**Kick-off: floor-scrubbing robot with disinfectant sprayer**

Hospitals can't staff night cleaning, and they want people out of infected corridors. They need a robot that scrubs and dries the floor and sprays disinfectant without an operator. We plan 1,000 a year.

**Work**
- Scrub a path at least 400 mm wide and leave it dry, at 0.9 m/s.
- Carry 24 litres of cleaning solution and 15 litres of disinfectant.
- Run 2 hours per charge at an average 750 W, from a 25.6 V battery, which our chargers serve.
- Climb and hold on 1:12 ramps with both liquids full.

**Building**
- Doors leave 800 mm clear.
- To share a lift with an attendant, it may be 1,200 mm long at most.
- Staff must see over it: 1,250 mm high at most.
- Dry mass: 140 kg at most.

**Use**
- It is filled from a wall tap giving up to 15 l/min, often unattended. An overflow must not reach the electrics.
- Worn floor brushes must come off without tools.
- The dirty-water side must be washable where it stands.
- The outside is wiped daily with quaternary ammonium disinfectant.

**Safety**
- It must stop for people and for descending stairs.
- No single electrical fault may defeat the emergency stop.
- One person must be able to push a dead robot away.

**Money and making**
- Parts and labour: €7,000 at most.
- We build cleaning machines. Final assembly is done with hand tools, and any tooling must pay for itself within two years.

## Design

**What the ramp asks of the wheels**

1. *Drive.* At the mass limit the full robot weighs 140 + 39 = 179 kg.
   - Slope: 179 × 9.81 × 0.083 = 146 N. Rolling at 2%: 35 N.
   - Drag: about 160 N on the brushes and 85 N on the blades, at an assumed friction of 0.4, give 98 N.
   - The sum is 279 N, or 14.0 N m per wheel at 100 mm radius.
   - I buy a 220 W motor with a 30:1 worm gearbox: 0.7 × 30 × 0.72 = 15.1 N m. At 3,000 rpm it gives 1.05 m/s.
   - This worm can be back-driven. A self-locking one would hold the ramp by itself, but nobody could push a dead robot. A spring brake with a latching hand lever holds the ramp instead.

2. *Wheel bearings.* I put half the robot, 880 N, on one wheel, whose middle is 60 from the bracket. Two 6204 bearings sit 24 apart, middle to middle. The outer one bears 880 × 53 / 24 = 1,940 N, against a static rating of 6.5 kN. The 20 mm axle sees 880 × 29 / 785 = 33 MPa there.

**What touches the floor, and in which order**

3. *Sweep, scrub, dry, then drive.* The front castor runs ahead of the water. The squeegee follows the discs closely, ahead of the drive wheels and rear castors, so going forward no wheel tracks through wet floor. A squeegee at the tail would dry the floor only after four wheels had crossed it.

4. *Two discs of 228, not one of 460.* The robot is about 1,026 long. One large disc would add 232 and break the 1,200 limit. The price is a 4 mm gap between the discs.

5. *Sprung rear castors.* Rigid ones would lift the drive wheels up to 11 mm at the foot of a ramp. The rear pair therefore shares a hinged bogie. Two springs of 1.24 N/mm, squeezed 23, press it down with 57 N, so nearly all the rear weight stays on the drive wheels. The castors must rise 16 to 17 there and can rise 26.

**Discs that stay level, blades that can snag**

6. *Scrub deck.* Four parallel links, 120 long, carry it. A single hinged arm that long would tip it 4.8° over 10 mm of brush wear, or 19 mm across a disc. A 500 N screw actuator lifts the deck of about 14 kg (137 N) by 40. With its springs, each disc presses with about 80 N and needs 80 × 0.4 × 0.085 m = 2.7 N m; its motor gives 5. The brushes hang on three twist-lock studs, for changing without tools.

7. *Squeegee.* The beam is an arc of radius 344 about its own swing pivot, so it swings ±10° along its own track. The ends of a straight bar would swing 48 mm toward the discs or wheels. The rear blade spans about 570, well outside the discs. Spring-clamped studs in open slots let the squeegee pull out when a tip snags.

**Thirty-nine litres in a narrow tower**

8. *Tanks one behind the other.* Each is 402 high on a shelf at 470. Stacked, they would reach 1,274 before any neck. The disinfectant hangs behind on a cradle of 316 stainless, since chloride residues dry there. Its 15 litres pull back with 15 × 9.81 × 0.28 = 41 N m about the axle. The 14 kg battery, low in front, answers with 53 N m.

9. *Dirty water.* A 300 W fan draws through the recovery tank. A float shuts its inlet at 20 litres. The tank's mouth is 196 × 124 inside, and the two pipes in it stand about 120 apart, face to face, wide enough for an arm. Filter and deflector lift out by hand, and the floor falls 4° to the drain.

10. *Overflow.* The computer and safety relay stand beside the tank necks. Both necks therefore rise through one sealed well, which drains 15 l/min to the floor with about 13 mm of water in it.

**A skin that 1,000 a year can pay for**

11. *Covers.* Five large injection moulds would have only 2,000 robots to pay for them in two years. Vacuum-formed ABS needs one-sided tools and a router, which serves the €7,000 aim. It also serves the mass: 3 mm ABS weighs 3.1 kg/m², 1 mm steel 7.9.

**Stopping whatever fails**

12. *Power and safety.* The battery holds 25.6 × 60 = 1,536 Wh. A two-channel safety relay drops the drives' torque, the brakes and a contactor, whose mirror contact it checks before a reset. Each brake-release lever opens a switch in that circuit. Two lidars watch for people. Two sensors at 838 height, dipped 30°, watch the floor about 1,350 ahead of the front castor for stairs.

13. *Cables and hoses.* The main loom runs on the left and along a rail above the deck, the signal loom on the right. Plugs in the wet zone are sealed. Cables to the lid pass the well through glands. The suction hose has a bow for the squeegee's swing.

**How the pieces are made**

- Chassis, shelf and nearly all brackets: S235, laser-cut, bent and powder coated. Plates are tapped where they can be, which saves nuts.
- Legs, posts, sills: 20 × 20 × 2 square tube, sawn and welded.
- Deck plate and bridge, squeegee arm, yoke and carrier: 304 stainless, laser-cut.
- Axles and wheel hubs: C45, turned. Bearing housings: aluminium, turned.
- Tanks: HDPE, rotationally moulded, with large radii.
- Screw caps, filter head, cover and cage, side brush hubs, spring seats: injection moulded, with draft and even walls.
- Rollers: turned acetal. Blades: rubber strip. Gaskets: die-cut foam.
- Bought: drives, gear motors, actuators, castors, brushes, fan, pumps, battery, sensors and most electronics.

**Order of assembly**

1. Weld and coat the chassis and the tower frame.
2. Hang the nose, deck, actuators and squeegee; then drives, bogie and side brushes.
3. Strap in the battery and fit the drivers.
4. Bolt on the tower, drop in the tanks, and clamp them under the roof plate.
5. Lower the base cover over the tower. Fit boards, sensors, rear shell, cradle and sprayer.
6. Close with the crown and its well, the top panel, front shell and hatch.

For service, the top panel opens over both tanks and the hatch over the boards.

**Check against the brief**

- Path 400: 460 over both discs, but missed in the 4 mm strip between them when driving straight. The brushes' outer tufts must lean outward until they overlap there; their wear is to be tested. Drying: to be tested.
- Speed 0.9 m/s: met, 1.0 at the wheels' rated 570° a second.
- Solution 24 litres: missed in use; the tank holds 24 only brimful, and 23 below the neck. The dosing pump's full 1 l/min empties it in 24 minutes, and the recovery tank shuts at 20 litres, so long runs need stops. Whether these are allowed is to be asked of the buyer, since two hours leave only 24 / 120 = 0.2 l/min. Both inner tanks must become 40 mm taller: over 5.8 dm² inside, that adds 2.3 litres. Of these 25.3, a tank moulded 1% small loses 0.8 and the outlet leaves 0.4 on the floor, so 24.1 remain. The recovery tank then shuts at 22.3, so its level probe must end the dosing before that. The recovery tank's pipes, the roof plate, well and covers rise with them, still under 1,250.
- Disinfectant 15 litres: met, about 5.1 dm² inside × 3.8 dm = 19 litres below the neck. The spray's spread is to be tested.
- Two hours at 750 W: missed with an aged battery, to be tested with a new one. 1,536 / 750 gives 2.05 h from a new battery drained fully; once it has aged a little, the target is missed. It must be one of 80 Ah, which worn to 80% still gives 80 × 25.6 × 0.8 / 750 = 2.2 h, but costs more. It can only grow upward, from 158 to about 158 × 80 / 60 = 211 under a rail 228 above the tray, and must come in two stacked halves to lift out over the base cover; the maker's size is to be checked. So is whether the chargers end at its 29.2 V and keep within the charge leads' 15 A.
- Ramp: climbing torque met with brushes and blades raised, 15.1 against 9.1 N m; while scrubbing it takes 14.0, which is close and to be tested; holding torque met, 1 N m of brake × 30 = 30 N m a wheel against 7.3; grip on wet floor to be tested.
- Door 800: met, 654 over the wall rollers, about 680 with the squeegee fully swung.
- Length 1,200: met, 1,026. Height 1,250: met, 1,126 with the top panel shut.
- Dry mass 140 kg: estimated at 120, about 125 with the larger battery, to be weighed.
- Overflow: the well is sized for 15 l/min, to be tested. The sprayer tank has no well; it spills down the outside, where the rear shell has vents, so that is to be tested too. The tank must get an overflow hose as wide as the well's, from above its 15-litre level to the floor.
- Brushes without tools: met; under 1 N m frees a disc brush, which is 46 high and passes under a skirt raised to 52, and some 55 N pulls off a side brush. Washing in place: met by layout; through the 196 × 124 mouth an arm reaches the floor, about 530 down in the taller tank.
- Disinfectant wiping: stress cracking of the ABS, the PC-ABS top panel and the acrylic panes to be tested.
- People and stairs: to be tested. I estimate 580 mm to stop from 1 m/s on a wet floor. Backing is held to 0.25 m/s, because the rear stair sensors look straight down.
- Single-fault stop: designed with two channels and a watched contactor, to be tested fault by fault.
- Pushing by hand: levers fitted, force to be tested.
- €7,000: not costed. Formed covers and bought drives serve it; parts and labour must be priced before release.
- Tooling paid back in two years: not shown; each mould's price must be set against its saving over 2,000 robots.
- Hand tools: met, with screws up to M8, clips and plugs; welds, bearings and inserts are done beforehand.
- Open weak spot: the battery comes out only after the front shell and sensor mast. The buyer must say whether that will do for service; if not, the mast must part above the battery.

The model below still has the old battery, tanks and brushes, and no overflow hose on the sprayer tank. I won't release it until all four are drawn in.

design.py (build123d, millimetres) builds the pieces and their assembly, and ends with product, the parts list, where each made piece names the folder of its shop programs. Its other words: bodies: what moves as one, the first standing still; joins: how the copies of a body hold; joints: a tree, each at 0 in the pose drawn; stops: copies that meet at the end of a range; loops: pins that close a linkage; couples: gears, screws, belts and cables; followers: pushed along until they touch; rolls: how it runs on the floor; springs: their two ends; cables: drawn only; order: each copy with the way it comes from, and how far; show: about six seconds of the product at work; along: threaded on before the wire is fixed; carries: the load of its use; yearly: how many are made in a year; spec: the ratings, loads, sizes and flows of such a product; drives: what moves each axis; tools: tool points with their payload; unit: two parts of one bought reducer or screw; harnesses: wires and cables with their ends, holds and runs, cut to length. Part 1 of 7:

FILE: design.py
"""Autonomous floor scrubber with a disinfectant sprayer. Forward is -y; the origin lies on the floor under the drive axle."""
import math
from functools import cache
from itertools import count

from build123d import *


SIDES = (1, -1)  # the robot's left, then its right
UP = (Align.CENTER, Align.CENTER, Align.MIN)
UPWARD, DOWNWARD, FORWARD, BACKWARD, LEFTWARD, RIGHTWARD = (0, 0, 1), (0, 0, -1), (0, -1, 0), (0, 1, 0), (1, 0, 0), (-1, 0, 0)


def both(*points):
    """Each point, and its twin on the right."""
    return [(s * x, *rest) for x, *rest in points for s in SIDES]


def circle_of(radius, count, first=45, centre=(0, 0)):
    turns = [math.radians(first + 360 * k / count) for k in range(count)]
    return [(centre[0] + radius * math.cos(t), centre[1] + radius * math.sin(t)) for t in turns]


# ---- Standard sizes
PITCH = {3: 0.5, 4: 0.7, 5: 0.8, 6: 1, 8: 1.25}
CLEAR = {3: 3.4, 4: 4.5, 5: 5.5, 6: 6.6, 8: 9}  # ISO 273 medium
HEADS = {"ISO4762": {3: (5.5, 3, 2.5), 4: (7, 4, 3), 5: (8.5, 5, 4), 6: (10, 6, 5), 8: (13, 8, 6)},  # across, high, key
         "ISO7380": {3: (5.7, 1.65, 2), 4: (7.6, 2.2, 2.5), 5: (9.5, 2.75, 3), 6: (10.5, 3.3, 4), 8: (14, 4.4, 5)},
         "TAPPING": {2.9: (5.5, 2.4, 2), 4.2: (8, 3, 3)}}
PLATE, FLAT, SHEET = 6, 5, 3  # a tapped plate is as thick as its thread, or has a nut behind it
BEND_R, STAINLESS_PLATE_R = {PLATE: 6, FLAT: 5, SHEET: 4}, 12
TUBE, TUBE_WALL, TUBE_R, RIVET_NUT_D = 20, 2, 3, 6
STRETCHED, HOSE_GRIP = 0.94, 0.4  # bore of a rubber part, as a share of what it grips; a hose is so much under its nominal bore
END_WASHER, THRUST_WASHER, THRUST_PAD = (23, 8.4, 4), (18, 8.1, 1), (18, 10.1, 1.5)  # outside, bore, thick; the first is DIN 6340 M8
LARGE_WASHER = {3: (9, 3.2, 0.8), 4: (12, 4.3, 1), 5: (15, 5.3, 1.2)}  # ISO 7093
PLAIN_WASHER = (12, 6.4, 1.6)  # ISO 7089 M6
PAD_T, PAD_GAP, CAP_GASKET_T, CAP_GAP = 6, 4, 3, 2  # foam, free and squeezed
PIVOT_D, BUSH_D, BUSH_L, PIVOT_GAP = 8, 10, 7.5, 1.2  # shoulder screws in flanged bushes; the gap is the flange and its play
DRAFT, RIB_DRAFT, SHUT_OFF, RIB, INSERT_L = 1, 0.6, 3.3, 2.5, 4  # injection mouldings: degrees on walls, on ribs and where steel shuts on steel; a rib's root; heat-set inserts
SHOULDER_STUD = 11  # the M6 end of a shoulder screw, ISO 7379
NEST_GAP, TRUNNION_L = 2.2, 10  # gap and shoulder where a part swings inside a bent U: room for the bends' scatter and the paint

# ---- Skin. Rows are (z, half width, front y, rear y, y of the widest line, fullness in front, fullness behind)
WALL, BASE_WALL = 3, 3.5  # formed ABS
SEAM_Y, SEAM_GAP = -195, 0.6  # where the front and rear shells meet
TOWER_ROWS = tuple((z, half, front, rear, SEAM_Y, 2.7, 2.15) for z, half, front, rear in [
    (205, 260, -587, 201), (270, 257, -576, 195), (330, 251, -567, 188), (390, 241, -559, 182), (455, 235, -550, 175),
    (540, 231, -539, 167), (650, 225, -521, 156), (775, 217, -495, 143), (900, 209, -467, 131), (1044, 199, -436, 117)])
BASE_ROWS = ((42, 301, -620, 256, -340, 2.55, 2.3), (94, 294, -614, 250, -322, 2.55, 2.3), (146, 281, -603, 238, -286, 2.55, 2.28),
             (198, 262, -585, 212, -232, 2.62, 2.2), (250, 252, -573, 191, -197, 2.69, 2.15), (302, 246, -564, 184, SEAM_Y, 2.7, 2.15))
BASE_Z, COLLAR_R, COLLAR_RISE = (50, 283.5), 8, 14  # hem, and top of the collar that stands inside the shells
COLLAR_OPENING = [(52, -548), (172, -462), (213, -320), (213, -150), (160, 66), (73, 143)]
BLOCK_SIZE, BLOCK_FOOT = (46, 27), 3.5  # the blocks behind the side seams: long and high, and their feet
COLLAR_WINDOW = (96, 22, 8)
COLLAR_POSTS = both((112, -534), (223, -332), (215, -70), (90, 146))
SHELL_Z, CROWN_Z = 230, 991  # the white shell's hem in front, and its seam with the crown
REAR_SHELL_Z = 242
ARCH_Y, ARCH_Z, ARCH_R, ARCH_GAP = -222, 286, 235, 2  # each grey flank climbs in an arch; the white shells stand clear above it
FENDER_AT, FENDER_R, FENDER_DRAFT, FENDER_EDGE_R, FENDER_BLEND = (274, -240), 440, 3, 10, 3  # the flank under the arch: its widest point at the arch's height, and its radius in plan
RIM_AT, RIM_RISE, CROWN_R = (0, -440, 1022), 1, 12  # the crown's rim in front; it rises by so many degrees toward the rear
TOP_Z, DISH_LEAN, DISH_R = 1010, 25, (3, 7)  # the top panel lies sunk in a dish, whose wall leans outward and is rounded at its foot and its lip
RELIEF_Y, RELIEF_Z, WHEEL_ARCH_R = (-325, -200), 104, 110  # room for the squeegee's ends and the wheels
POD_AT, POD_R, POD_TOP, POD_DOME, POD_BLEND, POD_DRAFT = (210, -456), 84, 178, 66, 20, 5  # bulges over the side brush motors
PANEL_ROW = (164, -410, 68, SEAM_Y, 2.6, 2.4)
GASKET_END, GASKET_W = 41, 10  # the gasket ends straight before the hinge
PANEL_T, GASKET_T, GASKET_GAP = 5, 10, 7
LEDGE_Z, LATCH_GRIP = TOP_Z - PANEL_T - GASKET_GAP, PANEL_T + GASKET_GAP + WALL
CROWN_OPENING = [(60, -382), (126, -320), (128, -70), (104, -6), (54, 29)]  # over both tank necks
CROWN_POSTS = both((142, -256), (142, -124))
WELL_OUTLINE = [(70, -401), (135, -328), (135, -53), (109, 11), (58, 40)]  # the fill well's rim lies under the crown's flat ledge all round
WELL_Z, WELL_R, WELL_DRAFT = 943, 8, 3  # its floor
WELL_WAY, NECK_SEAL = (-180, 976), (150, 111, 6)  # y and z of its glands; outside, bore and thickness of the filler neck's seal
GLANDS = {"Aerial gland": (12, 3), "Loom gland": (20, 8)}  # thread, at pitch 1.5, and the cable in it
GLAND_RING_T, GLAND_GAP = 2, 1.8  # their sealing rings, free and squeezed
HATCH_Z, HATCH_HALF, HATCH_R, HATCH_GAP = (325, 745), (172, 156), (55, 14), 2  # pairs: at the bottom, at the top
RECESS_Z, RECESS_SIZE = 821, (368, 94, 12)  # upper lidar recess: width, height, corner
RECESS_BACK, LIDAR_WINDOW = ((56, -410), (190, -370)), (110, 68)
RECESS_Y, RECESS_RIM, RECESS_CUP = (-500, -365), (367.8, 93.8, 12), ((369.4, 90, 10.5), (366.6, 79, 9))  # its liner, from front to back
MOUTH_Z, MOUTH_SIZE, MOUTH_FRONT, MOUTH_BACK = 134, (320, 52, 24), -620, -552  # lidar mouth in the base
RIM_END, RECESS_SPRUE, MOUTH_SPRUE, SPRUE_D = -372, (170, -370, RECESS_Z), (40, -545, 124), 3.5  # the liners are gated at stubs on their backs
LINER_WALL, LINER_R, LINER_DRAFT, RIM_DRAFT = 2.5, 4, 1.1, 0.6  # moulded ABS
SONAR_Z, SONAR_SIZE, MOUTH_SONAR_X = (501, 711), (38, 20, 9), 78
DEPTH_Z, DEPTH_SIZE = 404, (88, 34, 5.5)
RANGER_Z, RANGER_SIZE = 260, (90, 14, 5.5)
CAMERA_Z, CAMERA_D = 930, 14
BUMPER_Z, BUMPER_T, BUMPER_HALF, BUMPER_END_Y = (51, 80), 7, 190, -300  # the side lengths butt against the front one and run round the pods
BUMPER_LIP, BUMPER_PAD_Y = 11, -502  # ahead of here they are a narrow lip along the hem
BEACON_AT, STOP_AT, AERIAL_AT = (0, -345), (72, -305), (112, -285)
BEACON_SIZE, STOP_NECK = (60, 36), 18  # across and high; the stop button's head starts so far above the panel
AERIAL_ROWS = ((0, 18, 26, 0), (12, 14, 20, 5), (28, 11, 14, 18), (48, 8, 9, 38))  # the raked stub: height, half width, half length, and how far it leans back
KEY_AT, LATCH_AT, SCREEN_AT, SCREEN_SIZE = (-72, -305), (-50, -362), (0, -170), (166, 106)
LID_HINGE_AT, LID_HINGE_HOLES = (0, 88, 1016), both((11, 52), (32, 88))  # a gooseneck, whose pin lies inside the crown's rim
LID_HINGE_HALF, LID_HINGE_FRONT, LID_KNUCKLE_D, LID_LEAVES = (18, 40), 44, 8, (5, 3)  # pairs: the moving leaf, the fixed one
LID_NECK_R, LID_NECK_WAY, LID_HINGE_FOOT = (23.5, 26.5), (58.5, (44, 32, 6)), 984  # the neck's radii, its way through the ledge, and the hinge's seat
HATCH_HINGE_AT, HATCH_HINGE_W, CATCH_Z = (0, -556, 305), 38, 733
HATCH_OPEN, LID_OPEN = 75, 115  # the open top panel rests past centre on its hinge's stops
CATCH_OUT, CATCH_THROW, HATCH_PRESS = 8, 14, 0.25  # the push latch's head before the mast, and how far it throws the hatch; degrees of push that trip it
ARM_R, ARM_WALL, ARM_SPOKE, ARM_PAD, ARM_BORE, HATCH_SCREW_Z = 34, 3, 30, 40, 5.1, 350  # the hatch arm's neck, its spoke's angle, its pad's height, and the pin's hole
HATCH_PIN_D, HATCH_PIN_GRIP, HATCH_CLIP = 5, HATCH_HINGE_W + 1 + 2 * SHEET, (7, 3.2, 0.6)  # the clip is DIN 6799 3.2
STAY_X, STAY_Z, STAY_OUT, CATCH_PAD = 14, 680, 9, (40, 20, 4)  # the cord that catches the open hatch, and the pad that it ends on

# ---- Sprayer
SPRAYER_Y, SPRAYER_Z, SPRAYER_EDGE_R, TANK_WALL = 280, (690, 1078), 36, 4
SPRAYER_ROWS = [(680, 264, 160, 56), (800, 352, 186, 62), (940, 340, 184, 62), (1088, 296, 176, 58)]  # z, width, depth, corner
SPRAYER_NECK, SPRAYER_CAP = (150, 1122), (168, 38)  # neck: across, top z; cap: across, high
CREASE_Z, CREASE_HALF, CREASE_R, CREASE_DEEP = 1020, 80, 36, 6
SPRAYER_DRAIN_AT, VENT_Z = (-180, SPRAYER_Y, 722), 1036
SPRAYER_OUTLET, SPRAYER_PROBE = (-45, 255), (45, 255)
SPRAYER_FEET, SPRAYER_STAYS = both((80, 242), (80, 288)), both((25, 850))  # it is screwed to the cradle's floor (x, y) and back (x, z)
TANK_INSERT = (22, 12, 12)  # a blind spin-weld boss: its flange, its shank's length, its thread's depth
CRADLE_Y, CRADLE_HALF, CRADLE_TOP, CRADLE_BOLTS = (176, 380), 100, 930, both((60, 725), (60, 850))  # bolts: x, z
BOSS_D, BOSS_THREAD, BUNG_D, DRAIN_HOLE, SOCKET_HOLE = 16, (6, 16), 16, 50, 24
NOZZLE_AT = (0, CRADLE_Y[1], 640)
DRAIN_HOSE_D, DRAIN_PARK, HOLDER_Z = 45, (120, 152, 940), 885  # the hose's plugged end stands 100 above the dirty water
HOLDER_WALL, HOLDER_H = 3.5, 30
DRAIN_Z, CHARGE_Z, GROMMET_Z, REAR_SONARS_AT = 376, 540, 620, [(0, 495), *both((140, 540))]  # holes in the rear shell
VENT_SLOT, VENT_SLOT_X, VENT_SLOT_Z, LEVER_SLOT, LEVER_SLOT_Z = (104, 11), -38, (320, 342, 364, 386), (36, 12), 312  # slots in it
COCK_X, COCK_Z, RETURN_Z = 40, 445, 318  # the solution's cock and strainer hang outside it, and their hose goes back in below them
COCK_PLUG_OUT, COCK_STEM_OUT, COCK_STEM_L, COCK_BORE, COCK_GRIP = 17, 34, 30, 5, WALL + 0.3  # the grip takes in the curve of the shell

# ---- Frame
CHASSIS_Z, SHELF_Z, ROOF_Z = 215, 470, 892  # upper faces
SHELF_T, ROOF_T = 4, 6  # steel, aluminium
UNDER_Z, SHELF_UNDER, ROOF_UNDER = CHASSIS_Z - PLATE, SHELF_Z - SHELF_T, ROOF_Z - ROOF_T
CHASSIS_OUTLINE = [(120, -554), (198, -485), (246, -320), (246, -130), (186, 82), (102, 166), (40, 188)]
SHELF_OUTLINE = [(95, -508), (170, -450), (210, -315), (210, -150), (157, 62), (70, 140)]  # the base cover lifts off over it
ROOF_OUTLINE = [(85, -445), (155, -395), (200, -260), (200, -150), (145, 40), (70, 112)]
LEG_X, RAIL_Y = 188, (-335, -120)
FRONT_POST, REAR_POST = (90, -372), (60, 95)
LEGS_AT, POSTS_AT = both((LEG_X, RAIL_Y[0]), (LEG_X, RAIL_Y[1]), REAR_POST), both(FRONT_POST, REAR_POST)
SILL_X, SILL_Y = 205, (-380, -80)
SPINE_X = 10
PANEL_Y = FRONT_POST[1] - TUBE / 2 - SHEET  # front face of the electronics panel
MAST_Y, MAST_HALF, MAST_TOP = (-518, -483), 32, 757  # front faces, below and above its crank
LIDAR_AT, LOW_LIDAR_AT = (0, -424, 794), (0, -562, 106)
CAMERA_Y = -432
# The forward cliff sensors meet the floor 1,350 ahead of the front castor and outside both wheel tracks; a stop from 1 m/s on a wet floor takes 580.
# The pairs that look straight down, under the nose and the cradle, guard turning on the spot and backing, at 0.25 m/s.
CLIFF_AT, CLIFF_DIP, CLIFF_SPLAY, CLIFF_SIZE = (44, -403, 838), 30, 12, (12, 24, 14)
BATTERY_SIZE, BATTERY_Y, STRAP_Y = (300, 170, 158), -388, -370  # low enough to lift out over the collar
BOARD_SIZE, BOARD_T, BOARD_X, BOARD_Z, BOARD_HOLES, BOARD_LIFT = (90, 190), 1.6, 52, 622, both((24, -89), (24, 0), (24, 89)), 8

# ---- Wheels. Lengths along the axle run outward from the drive bracket's face
WHEEL_D, WHEEL_W, TRACK = 200, 50, 410
AXLE_Z, DRIVE_X = WHEEL_D / 2, 145
GEARBOX_W, WORM_Y, WORM_RATIO, GEARBOX_BOLTS = 60, 30, 30, circle_of(36, 4)
GEARBOX_X = DRIVE_X - PLATE - GEARBOX_W / 2
WORM_AT = (0, WORM_Y)
MOTOR_Z = (55, 155, 184, 204)  # above the axle: motor, brake, encoder, its top
BRAKE_PIN, RELEASE_Z, RELEASE_L, RELEASE_TURN = (WORM_Y + 35, 169), 222, 130, 12  # freewheel lever: its pin (y, z), and its rod through the rear shell
SWITCH_SIZE, SWITCH_Y, SWITCH_Z, SWITCH_STROKE = (12, 20, 32), BRAKE_PIN[0] + 13, BRAKE_PIN[1] + 20, 5  # the lever drives its plunger in by 4.3; it opens at 1.5
SWITCH_BOLTS, SWITCH_FEET = [(SWITCH_Y + 11, SWITCH_Z + s * 11) for s in SIDES], [(11, SWITCH_Y + 11 + s * 5.5) for s in SIDES]  # y, z; x, y
AXLE_STEPS = (-65, [(14, -5), (20.01, 14), (26, 24), (20.01, 82)])  # start, then (diameter, up to); 20 k6 for bearings 6204
GEARBOX_PILOT, HOUSING_PILOT = (46.98, 3), 54  # the gearbox's 47 h7 spigot enters the bearing bore, and the housing's spigot the bracket
BEARING_AT, AXLE_THREAD = (0, 24), (8, 16)
CIRCLIP_GROOVE, CIRCLIP_T = (49.5, -2, -0.15), 1.75  # DIN 472 47; groove and shoulder are turned in one chucking, and leave the bearings 0.25 of end float
HOUSING_STEPS, HOUSING_BORE = (-5.5, [(HOUSING_PILOT, 0), (84, 6), (58, 46)]), (-5.5, [(47, 38), (40, 46)])  # 47 H7 for 6204, 40 H8 for the lip seal
HUB_STEPS, HUB_BORE, WHEEL_BOLTS = (38, [(28, 49), (40, 55), (80, 65), (40, 83)]), (38, [(20.02, 83)]), circle_of(31, 4)
AXLE_KEYS = [(14, 5, 40, -35), (20, 6, 25, 65)]  # DIN 6885 A: shaft, width, length, middle
KEY_SUNK, KEY_PROUD = {5: 3, 6: 3.5}, {5: 2.3, 6: 2.8}  # DIN 6885 depths in shaft and hub
CASTOR_D, CASTOR_W, CASTOR_H, CASTOR_TRAIL, CASTOR_BOLTS = 75, 32, 100, 30, both((28, -30), (28, 30))
CASTORS_AT = [(0, -488), *both((72, 160))]
BOGIE_HALF, BOGIE_PIVOT, BOGIE_STOP_ARM, BOGIE_STOP_D = 55, (10, 124), 50, 15  # pivot: y, z
BOGIE_Y, BOGIE_TAIL_HALF = (-3, 90, 116, 200), 110  # its channel, then the tail that carries the castors
BOGIE_SPRING = {"wire": 2.5, "outer": 33, "active_coils": 11, "free_length": 120}  # 50 to 75 N on the rear castors: the weight stays on the drive wheels
SEAT_H = 9.5
SEAT_STEPS = (0, [(36, 3), (27, SEAT_H)])

# ---- Side brushes
SIDE_BRUSH_AT, SIDE_BRUSH_D, SIDE_BRUSH_TILT, SIDE_MOTOR_Z = (220, -445), 190, 5, 41
SIDE_BRUSH_Z = SIDE_BRUSH_D / 2 * math.sin(math.radians(SIDE_BRUSH_TILT))
SIDE_MOTOR_BOLTS, SIDE_BRACKET_BOLTS = circle_of(14, 4), [(-64, -11), (-64, 11)]
HUB_SEAT = 18  # where the hub's screw bears
HUB_FINGER, HUB_BARB = (14, 1.6, 4), 0.6  # wide, thick, and the slit at each side; what the barb catches

# ---- Scrub deck
DISC_X, DECK_Y, DISC_D, DECK_Z, DECK_LIFT = 116, -252, 228, 65, 40
HOOD_R, HOOD_Z, HOOD_BOLTS = 121, 30, both((90, -340), (205, -252), (75, -165))  # the rear pair stand outside the swing of the squeegee arm
BRUSH_WEAR, SKIRT_Z = 10, 12  # the skirt stays off the floor until the brushes are worn out
DISC_MOTOR_BOLTS, DISC_KEY = circle_of(32, 4), (16, 5, 18, 46)
DISC_HUB_END, DISC_HUB_SEAT, DISC_SPIGOT = 25, 34, 34  # the spigot centres the brush, and the end washer is sunk in it
DISC_HUB_STEPS, DISC_HUB_BORE = (DISC_HUB_END, [(DISC_SPIGOT, 41), (44, 58)]), (DISC_HUB_END, [(24, DISC_HUB_SEAT), (16, 58)])
DRIVE_PLATE_Z, STUD_R, LOCK_TURN = 38, 45, 20
DRIVE_PLATE_R, STUD_D, STUD_HEAD, STUD_PLAY = 60, 8, 14, 0.6  # the play is both across the slot and under the head
LOCK_FINGER, LOCK_NOSE = (3, 58), (2, 4, 0.7)  # wide, degrees long; the nose's radius, its degrees from the locked stud, and how far it stands in the stud's way
CHEEK_X, LINK_L = 60, 120  # outer faces of the nose bracket and the deck bridge
DECK_PINS = [(-262, 110), (-262, 154)]  # y, z
LINK_RISE = math.degrees(math.asin(DECK_LIFT / 2 / LINK_L))
NOSE_PINS = [(y - LINK_L * math.cos(math.radians(LINK_RISE)), z + DECK_LIFT / 2) for y, z in DECK_PINS]
BRIDGE_Z, LUG_X, LUG_PIN_Z, FLOAT_BLOCK, DECK_FLOAT = 183, 12.5, 228, 16, 16
DECK_SPRING, DECK_SPRING_L = {"wire": 0.9, "outer": 10, "active_coils": 9, "free_length": 36}, 32
ACTUATOR_SHUT, ACTUATOR_OUT, EYE_W = 155, DECK_LIFT, 19.6  # pin to pin when drawn in; its last 10 of stroke go into the float
ACTUATOR_L = ACTUATOR_SHUT + ACTUATOR_OUT
CLEVIS_GRIP, CLEVIS_CLIP = 2 * (LUG_X + FLAT), (12, 6, 0.7)  # one pin goes through both float blocks and the rod's eye; the clip is DIN 6799 6
FEEDS_AT = both((DISC_X, -175))
HANGER_WAY = 20  # the head of the squeegee's hanger pin dips into the raised deck plate while the blades are down

# ---- Squeegee: an arc about its swing pivot, close behind the discs
SWING_Y, KNUCKLE_Z, KNUCKLE_H, SWING, SWING_STOP_ARM, SQUEEGEE_TILT = -418, 128, 18, 10, 90, 6.6
BEAM_R, BEAM_W, BEAM_Z, BEAM_ARC = 344, 18, (18, 36), 54
BLADE_T, STRIP_T, BLADE_SCREW_TURNS, NOTCH_TURNS, NOTCH = 2.5, 1.5, (-49, -29, -9, 9, 29, 49), range(-45, 46, 10), (6, 12)
ARM_Z = KNUCKLE_Z - KNUCKLE_H / 2 - PIVOT_GAP  # upper face
CARRIER_Z, CARRIER_W, CARRIER_ARC, KNOB_TURN, LOCATOR_D = BEAM_Z[1] + FLAT, 26, 57, 44, 7  # the beam hangs under the carrier by a hand knob in each side relief
PORT_Y, PORT_SLOT, PORT_Z, PORT_FLANGE = SWING_Y + BEAM_R, (48, 12), 95, 5.5
PORT_FOOT, PORT_MOUTH, PORT_SPIGOT, PORT_GASKET = (82, 38, 8), (50, 28), (32, 22), (3, 2)  # the spigot takes a 32 hose; the gasket, free and squeezed
BEAM_GASKET, BEAM_GASKET_T = 3.6, 7  # wide and thick; it lies in the carrier's window, between beam and yoke, and goes with the carrier when that pulls out
LIFT_Y, LIFT_PIN_Z, KNUCKLE_THREAD = -140, 430, (6, 13)
CABLE_LIFT = round((LIFT_Y - SWING_Y) * math.sin(math.radians(SQUEEGEE_TILT)))  # up to the limit switch; raises the middle of the blades by 40
HANGER_Z = ARM_Z - FLAT - THRUST_WASHER[2] + 8  # shoulder of the pin that carries the arm
ROLLER_W, ROLLER_D, SUPPORT_D, ROLLER_BORE = 11.6, 48, 28, 8.2
ROLLER_AT, TIP_X, SUPPORT_Y, BLADE_SET = (303, -168), 317, -205, 3  # the blades bend by so much before the support wheels land
SUPPORT_SLOT, TIP_Z = (16, 21), 9.5  # the wheels' axles are set between these heights, to follow 4 of blade wear; the tips' lower edge
PITCH_Y, PITCH_BLOCK, PITCH_PINS_Z, PITCH_TRIM = -105, (64, 15, 60), (96, 68), 3  # the blades' pitch is set about the upper screws, by so many degrees each way
PITCH_THREADS = (15, 13)  # M6, in its ends and its foot
EAR_REACH = (-11, 9)  # the arm's ears, from behind the pitch screws to ahead of them, where the deck's skirt band passes
YOKE_Z, YOKE_HALF, BREAKAWAY_TURN, BREAKAWAY_L = CARRIER_Z + FLAT, 82, 11, 10  # the yoke's slots are open to the rear, so far behind the studs
SLIP_D, SLIP_FLANGE, SLIP_L, SLIP_LEAD = 12, 4, 8.5, 1  # a bush on each stud runs in the slot; its chamfer lets the yoke back under its flange
SLIP_STEPS, SLIP_BORE = (0, [(22, SLIP_FLANGE), (SLIP_D, SLIP_L)]), (0, [(ROLLER_BORE, SLIP_L)])
BREAKAWAY_STUD_L, DISC_SPRING = 12, (16, 8.2, 0.6, 4)  # DIN 2093 B 16: outside, bore, thick, how many in series; 4.2 high when free, 375 N as fitted
CENTRING_SPRING = {"wire": 2, "outer": 12, "active_coils": 16, "free_length": 52}
SQUEEGEE_SPRING, PRESS_AT = {"wire": 2.5, "outer": 33, "active_coils": 7, "free_length": 97}, (0, -180)  # with its weight, 85 N on the blades

# ---- Inner tanks
TANK_SIZE, TANK_CORNER, TANK_EDGE_R, TANK_Y = (310, 220, 402), 85, 15, (-250, -28)  # clean, recovery
TANK_NECK, NECK_OFF, MANHOLE_OFF, TANK_CAP = (116, 514), 25, -23, (136, 32)
TANK_PAD_T, TANK_STOP_H, TANK_STOPS = 20, 60, both((167, TANK_Y[0]), (167, -45))  # the pad is squeezed to 14, and takes up 1% of the tank's height
NECKS_AT = [(0, TANK_Y[0] + NECK_OFF), (0, TANK_Y[1] + MANHOLE_OFF)]
MANHOLE, MANHOLE_TOP, LID_SPIGOT = (204, 132, 62), 500, (15, 1.5)  # the recovery tank's mouth lets an arm down to its floor; the lid's spigot: deep, play
LID_T, LID_GRIP, GRIP_HOLE = 3, (76, 30), (48, 17)  # its wall; the fin on it, long and high, and the hole for the fingers
FLOOR_FALL, FLOOR_LOW = 4, 3  # that floor falls by so many degrees to the drain, and ends so far above the shelf
RIB_X, RIB_Y, RIB_T = (-110, 95), (-98, 12), 20  # two wedges under it
PROBES_AT, PROBE_WAY = [(-66, -168), (-108, 28)], 34
PROBE_BOSS, PROBE_HOLE, PROBE_GASKET, PROBE_GAP = (28, 4), 22, (24, 16, 2), 1.6  # flange of a spin-weld fitting M16 x 1.5, and its hole; the gasket, free and squeezed
OUTLET_AT, INLET_AT, DRAIN_AT = (38, -175), (77, -58), (DRAIN_PARK[0], 0)
STANDPIPE, WASTE_STUB, DRAIN_STUB, OUTLET_STUB, STUB_Z = (32, 2, 428), (38, 2.5, 38), (25, 2.5, 36), (12, 2, 36), 445  # tubes: across, wall, long
INLET_Z, WASTE_Z, PIPE_PLAY = 408, 440, 7  # lower ends; the waste stub's top is flush with the lowest of the tank's floor
FAN_AT, FILTER_AT = (-76, -42), (-19, -42)  # the fan's pipe and the inlet stand at the ends of the mouth, 120 apart
FAN_Z, FAN_BOLT_RING, FAN_OUTLET = 451, (76, 3, 90), (48, 85, -22)
FAN_BOLTS = circle_of(*FAN_BOLT_RING, FAN_AT)
HEAD_Z, FLOAT_D, FLOAT_SEAT_D = (857, 894), 36, 27  # the ball shuts the seat at 20 litres, under the inlet's lip
HEAD_R, HEAD_WALL = (20.2, 41), 2  # about the fan's pipe and about the seat
FILTER_BOLT_R, FILTER_R, FILTER_Z, SLEEVE_T = 33, (19.5, 22), (-96, -64, -8), 3.5  # heights from the seat: the floor and rim of the ball's cup, and the collar
PIPE_RING, PIPE_RING_Z, PIPE_LEAD = 2.5, 865, (3, 18)  # O-ring 32 x 2.5, and the pipe's lead-in to ISO 3601-2: long, degrees
SPOUT_SIZE, SPOUT_OUT, SOCKET_L, SOCKET_D = (37, 30), 14, 12, STANDPIPE[0] + 0.4  # the inlet deflector: wide and high, its reach, and the socket under it
EXHAUST_AT, EXHAUST_HOSE = (FAN_AT[0] + FAN_OUTLET[0], 120), (38, 32)  # both hoses end under the chassis
DRAIN_BEND, EXHAUST_BEND = 60, 70  # middle lines of the wire-helix hoses, which bear 45 and 38
WELL_DRAIN_AT, WELL_DRAIN_D, GULLY_DEEP, OVERFLOW_AT, OVERFLOW_HOSE = (-104, -151), 36, 20, (-152, -151), (38, 32)  # straight down between the tanks
GULLY_WALL, GLUE_LINE = 2, 0.15
GULLY_TOP = WELL_Z - WALL - GLUE_LINE - GULLY_WALL

# ---- Bought units on flanges: where they stand, and their size over the flange
UNITS = {"Wheel driver": ((-113, -70, CHASSIS_Z), (100, 116, 32)), "Brush driver": ((113, -70, CHASSIS_Z), (100, 116, 32)),
         "Dosing pump": ((66, -181, CHASSIS_Z), (66, 40, 80)), "Water valve": ((0, -181, CHASSIS_Z), (60, 40, 44)),
         "Fuse box": ((80, -441, SHELF_Z), (70, 100, 34)), "Isolator": ((-82, -428, SHELF_Z), (56, 70, 40)),
         "Contactor": ((0, -436, SHELF_Z), (46, 80, 44)), "Precharge relay": ((-38.5, -426, SHELF_Z), (26, 60, 25)),
         "Computer": ((0, -348, ROOF_Z), (150, 84, 36)), "Router": ((118, -198, ROOF_Z), (60, 100, 26)),
         "Safety relay": ((-110, -212, ROOF_Z), (80, 64, 30)), "Converter": ((133, -59, ROOF_Z), (48, 104, 28)),
         "Charge diode": ((184, -75, CHASSIS_Z), (30, 60, 22))}

# ---- Ways of the wiring
SIDE_WAY, NOSE_WAY, SHELF_WAY, BATTERY_WAY, REAR_WAY, ROOF_WAY = (163, -440), (-46, -536), (161, -400), (-70, -484), (58, 120), (124, -368)
MAST_NOTCH, LOOM_RAIL_Y, LOOM_RAIL_Z, LOOM_RAIL_D, LOOM_RAIL_R = (64, 48, 8), -197, 400, 8, 40
BUMPER_PLUG_HOLE, TOOLING_HOLE = 18, 8
BUMPER_LEADS, SIDE_BUMPER_LEADS = (-100, 170, -170, 135, -135), (-370, -325, -400)  # x in front, y at the sides; the spare ones are tooling holes


# ======== Shared shapes

def ring_points(z, half, front, rear, mid, full_front, full_rear, count=40):
    """Points round an egg-shaped section, from the middle of its back."""
    points = []
    for c, s in circle_of(1, count, 90):
        reach, full = (rear - mid, full_rear) if s > 0 else (mid - front, full_front)
        full = 1.8 + (full - 1.8) * math.sqrt(2) * abs(s)  # keener at the widest line, for draft
        r = (abs(c) ** full + abs(s) ** full) ** (-1 / full)
        points.append(Vector(half * r * c, mid + reach * r * s, z))
    return points


def ring(points):
    return Wire([Edge.make_spline(points, periodic=True, parameters=list(range(len(points) + 1)))])


def faired(rows):
    """The rows, and one more on a fair curve between each two."""
    def beyond(a, b, c):
        return [3 * p - 3 * q + r for p, q, r in zip(a, b, c)]
    long = [beyond(*rows[:3]), *rows, beyond(*rows[:-4:-1])]
    between = [[(9 * (b + c) - a - d) / 16 for a, b, c, d in zip(*long[k:k + 4])] for k in range(len(rows) - 1)]
    return [row for pair in zip(rows, between) for row in pair] + [rows[-1]]


@cache
def skin(rows, inset):
    """The solid through the rows, or the one that lies so far inside it."""
    rings = [ring_points(*row) for row in faired(rows)]
    if inset:
        side = skin(rows, 0).faces().sort_by(SortBy.AREA)[-1]
        normals = [[side.normal_at(p) for p in points] for points in rings]
        rings = [[p - Vector(n.X, n.Y) * (inset / (1 - n.Z ** 2)) for p, n in zip(*pair)] for pair in zip(rings, normals)]
    return Solid.make_loft([ring(points) for points in rings])


def tower(inset=0):
    return skin(TOWER_ROWS, inset)


def skirt(inset=0):
    return skin(BASE_ROWS, inset)


def span(x, y, z):
    """A block between two values on each axis; one number stands for plus and minus."""
    (x0, x1), (y0, y1), (z0, z1) = (sorted(v) if isinstance(v, tuple) else (-v, v) for v in (x, y, z))
    return Solid.make_box(x1 - x0, y1 - y0, z1 - z0, Plane((x0, y0, z0)))


def rod(d, z0, z1, at=(0, 0)):
    return Solid.make_cylinder(d / 2, abs(z1 - z0), Plane((*at, min(z0, z1))))


def slope(degrees):
    return math.tan(math.radians(degrees))


def cone(d, z0, z1, at=(0, 0), draft=RIB_DRAFT):
    """A moulded rod: so thick at z0, and thinner toward z1."""
    return Solid.make_cone(d / 2, d / 2 - abs(z1 - z0) * slope(draft), abs(z1 - z0), Plane((*at, z0), LEFTWARD, (0, 0, z1 - z0)))


def tapered(outline, z0, z1, draft=RIB_DRAFT, plane=Plane.XY):
    """A moulded prism that narrows from z0 toward z1; outline(grow) gives its section."""
    with BuildPart() as body:
        loft([plane.offset(z) * outline(-abs(z - z0) * slope(draft)).face() for z in (z0, z1)], ruled=True)
    return body.part


def oblong(width, height, corner=0, at=(0, 0)):
    """An outline for tapered(): a rectangle, with round corners or round ends."""
    def outline(grow=0):
        with BuildSketch() as section:
            with Locations(at):
                size = width + 2 * grow, height + 2 * grow
                SlotOverall(*size) if 2 * corner == height else RectangleRounded(*size, corner + grow) if corner else Rectangle(*size)
        return section.sketch
    return outline


def cross_rod(d, x0, x1, y=0, z=0):
    return Solid.make_cylinder(d / 2, x1 - x0, Plane((x0, y, z), z_dir=LEFTWARD))


def cut(*shapes):
    add(list(shapes), mode=Mode.SUBTRACT)


def holes(places, d, depth=40):
    """Holes along the screws that stand at these places."""
    cut(*[place * rod(d, 1, -depth) for place in places])


def tapped(places, d, depth):
    """Blind threads, with the tap drill's run-out under them."""
    holes(places, d, depth)
    holes(places, round(d - PITCH[d], 1), depth + 3 * PITCH[d])


def facing(y, z=0, x=0):
    """An upright plane that looks forward."""
    return Plane((x, y, z), LEFTWARD, FORWARD)


def aim(point, way):
    return Plane(point, z_dir=way).location


def upright(points, z):
    return [Pos(x, y, z) for x, y in points]


def hanging(points, z):
    return [Pos(x, y, z) * Rot(180, 0, 0) for x, y in points]


def on_wall(points, y):
    return [facing(y, z, x).location for x, z in points]


def within(outer, inner):
    return [a * b for a in outer for b in inner]


def touching(body, start, way):
    """The plane that touches a body where a line from outside first meets it; its x is level."""
    point, normal = min(body.find_intersection_points(Axis(start, way)), key=lambda hit: (hit[0] - Vector(start)).length)
    return Plane(point, Vector(UPWARD).cross(normal), normal)


def plan(half, radius):
    """A symmetric outline with round corners, from its left half."""
    with BuildSketch() as outline:
        Polygon(*half, *[(-x, y) for x, y in reversed(half)], align=None)
        fillet(outline.vertices(), radius)
    return outline.sketch


def folded(plane, middle, t, reach, radius=None):
    """Bent sheet: its middle line lies in the plane, and it reaches between two distances along the plane's normal."""
    points, radius = [Vector(p) for p in middle], radius or BEND_R[t]
    ways = [(b - a).normalized() for a, b in zip(points, points[1:])]
    corners = list(zip([ways[0], *ways], [*ways, ways[-1]]))
    lefts = [Vector(UPWARD).cross(a + b) * (t / 2 / (1 + a.dot(b))) for a, b in corners]
    with BuildSketch() as section:
        Polygon(*[p - n for p, n in zip(points, lefts)], *[p + n for p, n in zip(points, lefts)][::-1], align=None)
        for p, n, (a, b) in list(zip(points, lefts, corners))[1:-1]:
            inward = n if a.cross(b).Z > 0 else -n
            fillet(section.vertices().sort_by_distance(p + inward)[0], radius)
            fillet(section.vertices().sort_by_distance(p - inward)[0], radius + t)
    return Solid.extrude(plane.offset(reach[0]) * section.face(), plane.z_dir * (reach[1] - reach[0]))


def lathe_line(steps, side=1, edge=0.5):
    """(radius, z) along a stepped shaft (side 1) or bore (-1), with a lead-in chamfer on each edge that stands out."""
    z, rows = steps
    sizes, points = [-side * math.inf, *(d for d, _ in rows), -side * math.inf], []
    for before, (d, end), after in zip(sizes, rows, sizes[2:]):
        r = d / 2
        points += [(r - side * edge, z), (r, z + edge)] if side * (d - before) > 0 else [(r, z)]
        points += [(r, end - edge), (r - side * edge, end)] if side * (d - after) > 0 else [(r, end)]
        z = end
    return points


def revolved(*points):
    with BuildPart() as body:
        with BuildSketch(Plane.XZ):
            Polygon(*points, align=None)
        revolve(axis=Axis.Z)
    return body.part


def stepped(steps, bore=None, edge=0.5):
    outside = lathe_line(steps, 1, edge)
    inside = lathe_line(bore, -1, 0.5 if bore[1][0][0] > 10 else 0.05) if bore else [(0, outside[0][1]), (0, outside[-1][1])]
    return revolved(*outside, *reversed(inside))


def sleeve(outer, inner, length):
    with BuildPart() as body:
        with BuildSketch():
            Circle(outer / 2)
            Circle(inner / 2, mode=Mode.SUBTRACT)
        extrude(amount=length)
    return body.part


def slotted(*slots):
    """Slots, each (x, z, (length, width), turn)."""
    with BuildSketch() as openings:
        for x, z, size, turn in slots:
            with Locations((x, z)):
                SlotOverall(*size, rotation=turn)
    return openings.sketch


def bent_round(points, radius, d, bore=0):
    """Hose, pipe or wire through these corners."""
    with BuildPart() as body:
        with BuildLine():
            FilletPolyline(*points, radius=radius)
        with BuildSketch(Plane(points[0], z_dir=Vector(points[1]) - Vector(points[0]))):
            Circle(d / 2)
            if bore:
                Circle(bore / 2, mode=Mode.SUBTRACT)
        sweep()
    return body.part


def key_body(shaft, width, length, middle):
    with BuildPart() as key:
        with BuildSketch(Plane.YZ.offset(shaft / 2 - KEY_SUNK[width])):
            with Locations((0, middle)):
                SlotOverall(length, width, rotation=90)
        extrude(amount=width)
    return key.part


def keyway(shaft, width, *_):
    return span((0, shaft / 2 + KEY_PROUD[width]), width / 2, 200)


def on_beam(turn, radius=BEAM_R):
    """x and y on the squeegee's arc, so many degrees to the left of its middle."""
    return radius * math.sin(math.radians(turn)), SWING_Y + radius * math.cos(math.radians(turn))


def across(points, x):
    """Pivots at (y, z) on both cheeks, pointing outward."""
    return [aim((s * x, y, z), (s, 0, 0)) for y, z in points for s in SIDES]


# ======== Where the copies stand

HERE, TURNED = Pos(), Rot(0, 0, 180)
AXLES = [Plane((s * DRIVE_X, 0, AXLE_Z), UPWARD, (s, 0, 0)).location for s in SIDES]
GEARBOXES = upright(both((GEARBOX_X, 0)), AXLE_Z)
BEARINGS = within(AXLES, [Pos(0, 0, z) for z in BEARING_AT])
CASTORS = upright(CASTORS_AT, CASTOR_H)
RELEASE_RODS = within(GEARBOXES, [aim((0, BRAKE_PIN[0] - 4, RELEASE_Z), BACKWARD)])
SWITCH_HOLES = [aim((SWITCH_SIZE[0] / 2, y, z), LEFTWARD) for y, z in SWITCH_BOLTS]
LEVER_Z = KNUCKLE_Z + KNUCKLE_H / 2
SPRING_SEATS = [*upright(CASTORS_AT[1:], CASTOR_H + PLATE), *hanging([*CASTORS_AT[1:], PRESS_AT], UNDER_Z), Pos(*PRESS_AT, LEVER_Z + PLATE)]
SPRING_Z = (CASTOR_H + PLATE + SEAT_STEPS[1][0][1], UNDER_Z - SEAT_STEPS[1][0][1])
PRESS_Z = (LEVER_Z + PLATE + SEAT_STEPS[1][0][1], SPRING_Z[1])
SIDE_BRACKETS = [Pos(s * SIDE_BRUSH_AT[0], SIDE_BRUSH_AT[1]) * Rot(0, 0, 45 * s - 90) for s in SIDES]
SIDE_LEAN = Pos(0, 0, SIDE_BRUSH_Z) * Rot(0, SIDE_BRUSH_TILT, 0)
SIDE_BRUSHES = within(SIDE_BRACKETS, [SIDE_LEAN])
HUB_FINGERS = [Rot(0, 0, turn) for turn in range(105, 360, 120)]
DISCS = upright(both((DISC_X, DECK_Y)), 0)
DRIVE_PLATES = [DISCS[0] * Pos(0, 0, 2 * DRIVE_PLATE_Z + SHEET) * Rot(0, 180, 0), DISCS[1]]  # the left one lies face down: drag locks both brushes
LINKS = [Pos(s * (CHEEK_X + PIVOT_GAP + FLAT / 2), y, z) * Rot(-LINK_RISE, 0, 0) for y, z in NOSE_PINS for s in SIDES]
KNUCKLE_HALF = CHEEK_X - PLATE - NEST_GAP
KNUCKLE_PIVOTS = across([(SWING_Y, KNUCKLE_Z)], KNUCKLE_HALF)
SWING_PIVOT, SWING_STOP = aim((0, SWING_Y, ARM_Z + PIVOT_GAP), DOWNWARD), aim((0, SWING_Y + SWING_STOP_ARM, HANGER_Z), DOWNWARD)
BOGIE_PIVOTS, BOGIE_STOPS = across([BOGIE_PIVOT], BOGIE_HALF), across([(BOGIE_PIVOT[0] + BOGIE_STOP_ARM, BOGIE_PIVOT[1])], BOGIE_HALF)
PIVOTS, TRUNNIONS = [*across(NOSE_PINS + DECK_PINS, CHEEK_X), SWING_PIVOT], [*KNUCKLE_PIVOTS, *BOGIE_PIVOTS, *BOGIE_STOPS]
BUSHES = PIVOTS + within(TRUNNIONS[:4], [Pos(0, 0, NEST_GAP - PIVOT_GAP)])
LUGS = within([Pos(0, DECK_Y, LUG_PIN_Z)], [HERE, TURNED])  # a clevis round the actuator's eye
LUG_PINS = across([(DECK_Y, LUG_PIN_Z)], EYE_W / 2)
DECK_SPRING_ENDS = [[(s * (LUG_X + FLAT / 2), DECK_Y, LUG_PIN_Z - FLOAT_BLOCK / 2 - z) for z in (DECK_SPRING_L, 0)] for s in SIDES]
ACTUATORS = [Pos(0, DECK_Y, LUG_PIN_Z + ACTUATOR_L), Pos(SPINE_X - EYE_W / 2, LIFT_Y, LIFT_PIN_Z)]
ROLLERS, KNOBS = upright(both(ROLLER_AT), CARRIER_Z + SHEET), upright(both(on_beam(KNOB_TURN)), CARRIER_Z)
SUPPORT_HOLES = [aim((s * (TIP_X - SHEET), SUPPORT_Y, SUPPORT_D / 2 + BLADE_SET), (-s, 0, 0)) for s in SIDES]
SUPPORTS = within(SUPPORT_HOLES, [Pos(0, 0, PLAIN_WASHER[2])])
BREAKAWAY_STUDS = upright(both(on_beam(BREAKAWAY_TURN)), CARRIER_Z)
PITCH_HOLES, YOKE_HOLES = across([(PITCH_Y, z) for z in PITCH_PINS_Z], PITCH_BLOCK[0] / 2), hanging(both((22, PITCH_Y)), YOKE_Z)
SPRING_POSTS, SPRING_EYES = both((36, SWING_Y - 22)), both((11, SWING_Y + 40))
CENTRING_ENDS = [(Vector(s * 35.3, SWING_Y - 20, ARM_Z - 5), Vector(s * 20.9, SWING_Y + 38, ARM_Z - 5)) for s in SIDES]
CENTRING_L = (CENTRING_ENDS[0][1] - CENTRING_ENDS[0][0]).length
TANKS = [Pos(0, TANK_Y[0], SHELF_Z), Pos(0, TANK_Y[1], SHELF_Z)]
RECOVERY_FLOOR = Plane(Pos(TANK_SIZE[0] / 2, 0, FLOOR_LOW) * Rot(0, FLOOR_FALL, 0))
TANK_TOP, NECK_TOP, LID_Z = SHELF_Z + TANK_SIZE[2], SHELF_Z + TANK_NECK[1], SHELF_Z + MANHOLE_TOP
PROBE_BOSSES = upright(PROBES_AT, TANK_TOP) + hanging([SPRAYER_PROBE], SPRAYER_Z[0])
PROBES = within(PROBE_BOSSES, [Pos(0, 0, PROBE_BOSS[1] + PROBE_GAP)])
RECOVERY_PORTS = ((INLET_AT, STANDPIPE), (FAN_AT, STANDPIPE), (DRAIN_AT, WASTE_STUB))
LID_UNDER = LID_Z - LID_SPIGOT[0]
OUTLETS = [Pos(*OUTLET_AT, STUB_Z), Pos(*SPRAYER_OUTLET, SPRAYER_Z[0] - 25)]
COCK, HOSE_GROMMET = (touching(tower(), (COCK_X, 400, z), FORWARD).location for z in (COCK_Z, RETURN_Z))
COCK_PLUG = COCK * aim((0, 0, COCK_PLUG_OUT), BACKWARD)
STRAINERS = [COCK * aim((0, -COCK_STEM_L, COCK_STEM_OUT), BACKWARD), OUTLETS[1]]
CRADLE_UNDER = SPRAYER_Z[0] - SHEET - PLATE
TANK_SHIMS = on_wall(SPRAYER_STAYS, CRADLE_Y[0] + PLATE + LARGE_WASHER[5][2])
TANK_INSERTS = hanging(SPRAYER_FEET, SPRAYER_Z[0]) + within(TANK_SHIMS, [Pos(0, 0, -SHEET)])
SPRAY_PUMP, SPRAY_PUMP_SIZE = hanging([(0, 310)], CRADLE_UNDER)[0], (130, 56, 56)
BOARDS = on_wall(both((BOARD_X, BOARD_Z)), PANEL_Y - BOARD_LIFT)  # power, control
SONARS = [facing(y, z).location for y, z in zip(MAST_Y, SONAR_Z)] + on_wall(both((MOUTH_SONAR_X, MOUTH_Z + 6)), MOUTH_BACK)
CLIFF_SENSORS = hanging(both((132, -510)), UNDER_Z) + [place * Rot(0, 0, -90 * s) for place, s in zip(hanging(both((80, 330)), CRADLE_UNDER), SIDES)]
FORWARD_CLIFF_SENSORS = [Pos(point) * Rot(0, 0, s * CLIFF_SPLAY) * Rot(90 + CLIFF_DIP, 0, 0) for point, s in zip(both(CLIFF_AT), SIDES)]
REAR_SONARS = [touching(tower(), (x, 400, z), FORWARD).location for x, z in REAR_SONARS_AT]
WELL_TOP, WELL_LEAN = LEDGE_Z - WALL - GLUE_LINE, slope(WELL_DRAFT)
WELL_GLANDS = [aim((s * (WELL_OUTLINE[1][0] - (WELL_TOP - WELL_WAY[1]) * WELL_LEAN), *WELL_WAY), (s, 0, -WELL_LEAN)) for s in SIDES]
FILTER, CATCH = Pos(*FILTER_AT, HEAD_Z[0]), facing(MAST_Y[1], CATCH_Z).location
CHARGE_SOCKET, GROMMET = (touching(tower(), (0, 400, z), FORWARD).location for z in (CHARGE_Z, GROMMET_Z))
DEPTH_PANE, RANGER_PANE = (touching(tower(WALL / 2), (0, -700, z), BACKWARD).location for z in (DEPTH_Z, RANGER_Z))
BUMPER_HOLES = [*[touching(skirt(), (x, -700, sum(BUMPER_Z) / 2), BACKWARD).location for x in BUMPER_LEADS],
                *[touching(skirt(), (s * 400, y, sum(BUMPER_Z) / 2), (-s, 0, 0)).location for y in SIDE_BUMPER_LEADS for s in SIDES]]
BUMPER_PLUG_HOLES, TOOLING_HOLES = BUMPER_HOLES[:3] + BUMPER_HOLES[5:7], BUMPER_HOLES[3:5] + BUMPER_HOLES[7:]
PANEL_FITTINGS = upright([BEACON_AT, STOP_AT, AERIAL_AT, KEY_AT, LATCH_AT], TOP_Z)


def flange_holes(size):
    """Two screws in a bought unit's flange, at the ends of its longer side."""
    return upright(both((size[0] / 2 - 5, 0)) if size[0] > size[1] else [(0, s * (size[1] / 2 - 5)) for s in SIDES], SHEET)


def on_blades(radius, way):
    return [aim((*on_beam(turn, radius), sum(BEAM_Z) / 2), Vector(*on_beam(turn, way)) - Vector(0, SWING_Y)) for turn in BLADE_SCREW_TURNS]


def seam_screws(z):
    return [touching(tower(), (s * 400, SEAM_Y + 12 * way, z + 20), (-s, 0, 0)).location for way in (1, -1) for s in SIDES]


def block_screws(z):
    x = round(seam_screws(z)[0].position.X) - 36
    return upright(both((x, SEAM_Y - 12), (x, SEAM_Y + 12)), z + BLOCK_FOOT)


def cliff_holes(side):
    """Two screws through a forward cliff sensor, from this side."""
    return [aim((side * CLIFF_SIZE[0] / 2, y, -3), (side, 0, 0)) for y in (-8, 8)]


BLADE_STACK = BEAM_W / 2 + BLADE_T + STRIP_T
SCREWS = {  # standard, thread, length, places; those in metal, but for the blades' and the pitch screws, go in with thread locker
    "Drive bracket screw": ("ISO4762", 6, 12, upright(both((171, -36), (171, 0), (171, 36)), CHASSIS_Z)),
    "Gearbox screw": ("ISO4762", 6, 20, within(AXLES, upright(GEARBOX_BOLTS, 6))),
    "Switch screw": ("ISO4762", 3, 16, within(GEARBOXES, SWITCH_HOLES)),
    "Switch bracket screw": ("ISO7380", 4, 8, within(GEARBOXES, upright(SWITCH_FEET, CHASSIS_Z + SHEET - AXLE_Z))),

    "Wheel screw": ("ISO4762", 6, 16, within(AXLES, upright(WHEEL_BOLTS, 73))),
    "Axle screw": ("ISO7380", 8, 16, within(AXLES, [Pos(0, 0, HUB_STEPS[1][-1][1] + END_WASHER[2])])),
    "Castor screw": ("ISO7380", 6, 10, within(CASTORS, hanging(CASTOR_BOLTS, -2.5))),
    "Nose screw": ("ISO4762", 6, 12, hanging(both((84, -510), (84, -440)), UNDER_Z - PLATE)),
    "Hanger screw": ("ISO4762", 6, 12, upright(both((30, 8), (30, 64)), CHASSIS_Z)),
    "Seat screw": ("ISO7380", 5, 16, within(SPRING_SEATS, [Pos(0, 0, SEAT_H + LARGE_WASHER[5][2])])),
    "Holder screw": ("ISO7380", 4, 10, on_wall([(78, HOLDER_Z), (90, HOLDER_Z)], CRADLE_Y[0] - HOLDER_WALL)),
    "Side bracket screw": ("ISO4762", 5, 12, within(SIDE_BRACKETS, hanging(SIDE_BRACKET_BOLTS, UNDER_Z - PLATE))),
    "Side motor screw": ("ISO7380", 3, 10, within(SIDE_BRUSHES, hanging(SIDE_MOTOR_BOLTS, SIDE_MOTOR_Z - PLATE))),
    "Side brush screw": ("ISO7380", 4, 10, within(SIDE_BRUSHES, hanging([(0, 0)], HUB_SEAT))),
    "Disc motor screw": ("ISO7380", 6, 12, within(DISCS, hanging(DISC_MOTOR_BOLTS, DECK_Z - SHEET))),
    "Hood screw": ("ISO7380", 3, 8, hanging(HOOD_BOLTS, DECK_Z - SHEET - WALL - LARGE_WASHER[3][2])),
    "Disc hub screw": ("ISO7380", 8, 16, within(DISCS, hanging([(0, 0)], DISC_HUB_SEAT - END_WASHER[2]))),
    "Actuator screw": ("ISO4762", 8, 35, [aim((SPINE_X - EYE_W, LIFT_Y, LIFT_PIN_Z), RIGHTWARD)]),
    "Blade screw": ("ISO7380", 4, 12, on_blades(BEAM_R - BLADE_STACK, -1) + on_blades(BEAM_R + BLADE_STACK, 1)),
    "Port screw": ("ISO4762", 5, 10, upright(both(on_beam(5.5)), YOKE_Z + PORT_FLANGE)),
    "Yoke screw": ("ISO4762", 6, 16, within(YOKE_HOLES, [Pos(0, 0, FLAT)])),
    "Pitch screw": ("ISO4762", 6, 20, within(PITCH_HOLES, [Pos(0, 0, FLAT + PLAIN_WASHER[2])])),
    "Tip screw": ("ISO7380", 5, 12, upright(both(on_beam(52), on_beam(55.5)), CARRIER_Z + SHEET)),
    "Lever screw": ("ISO4762", 6, 16, upright(both((15, SWING_Y + 1)), LEVER_Z + PLATE)),
    "Spring post": ("ISO4762", 4, 20, hanging(SPRING_POSTS, ARM_Z - 8)),
    "Strap screw": ("ISO4762", 6, 10, upright(both((174, STRAP_Y)), CHASSIS_Z + SHEET)),
    "Frame screw": ("ISO7380", 8, 16, upright(LEGS_AT[:4], SHELF_Z) + upright(POSTS_AT, ROOF_Z) + upright(both((25, REAR_POST[1])), SHELF_Z)),
    "Collar screw": ("ISO7380", 5, 12, upright(COLLAR_POSTS, BASE_Z[1])),
    "Crown screw": ("ISO7380", 5, 12, upright(CROWN_POSTS, LEDGE_Z)),
    "Shell screw": ("ISO7380", 4, 8, seam_screws(SHELF_Z) + seam_screws(ROOF_Z)),
    "Hatch screw": ("ISO7380", 3, 8, [touching(tower(), (x, -700, z), BACKWARD).location for x, z in both((12, HATCH_SCREW_Z))]),
    "Block screw": ("ISO4762", 4, 10, within(block_screws(SHELF_Z) + block_screws(ROOF_Z), [Pos(0, 0, LARGE_WASHER[4][2])])),
    "Panel screw": ("ISO7380", 4, 16, on_wall(both((FRONT_POST[0], 500), (FRONT_POST[0], 750)), PANEL_Y)),
    "Board screw": ("ISO7380", 3, 6, within(BOARDS, upright(BOARD_HOLES, BOARD_T))),
    "Mast screw": ("ISO7380", 3, 8, upright(both((16, -536)), CHASSIS_Z + SHEET) + on_wall(both((20, MAST_TOP + 18)), PANEL_Y - SHEET)),
    "Sensor bracket screw": ("ISO7380", 3, 8, on_wall(both((42, 812)), PANEL_Y - SHEET) + upright(both((12, CAMERA_Y + 22)), ROOF_Z + SHEET)
                             + on_wall(both((6, HATCH_HINGE_AT[2] - 6)), MAST_Y[0] - SHEET)),
    "Lidar screw": ("ISO7380", 3, 10, within([Pos(LIDAR_AT)], hanging(both((16, 0)), -SHEET)) + within([Pos(LOW_LIDAR_AT)], hanging(both((16, 0)), -PLATE))),
    "Sensor screw": ("ISO7380", 3, 6, within(SONARS[:2], upright(both((24, 0)), SHEET)) + on_wall(both((16, CAMERA_Z)), CAMERA_Y - SHEET)
                     + on_wall(both((20, DEPTH_Z + 20), (26, RANGER_Z)), MAST_Y[0] - SHEET) + within(CLIFF_SENSORS, upright(both((16, 0)), SHEET))),
    "Mouth screw": ("TAPPING", 2.9, 9.5, within(SONARS[2:], upright(both((24, 0)), SHEET))),
    "Cliff screw": ("ISO7380", 3, 16, [place * hole for place, s in zip(FORWARD_CLIFF_SENSORS, SIDES) for hole in cliff_holes(s)]),
    "Saddle screw": ("ISO7380", 3, 8, on_wall(both((18, CLIFF_AT[2])), PANEL_Y - SHEET)),
    "Filter screw": ("TAPPING", 2.9, 9.5, within([FILTER], hanging(circle_of(FILTER_BOLT_R, 3, 0), -3))),
    "Fan screw": ("ISO7380", 4, 8, hanging(FAN_BOLTS, FAN_Z - SHEET)),
    "Unit screw": ("ISO7380", 4, 8, [Pos(at) * hole for at, size in UNITS.values() for hole in flange_holes(size)]),
    "Pump screw": ("ISO7380", 4, 8, within([SPRAY_PUMP], flange_holes(SPRAY_PUMP_SIZE))),
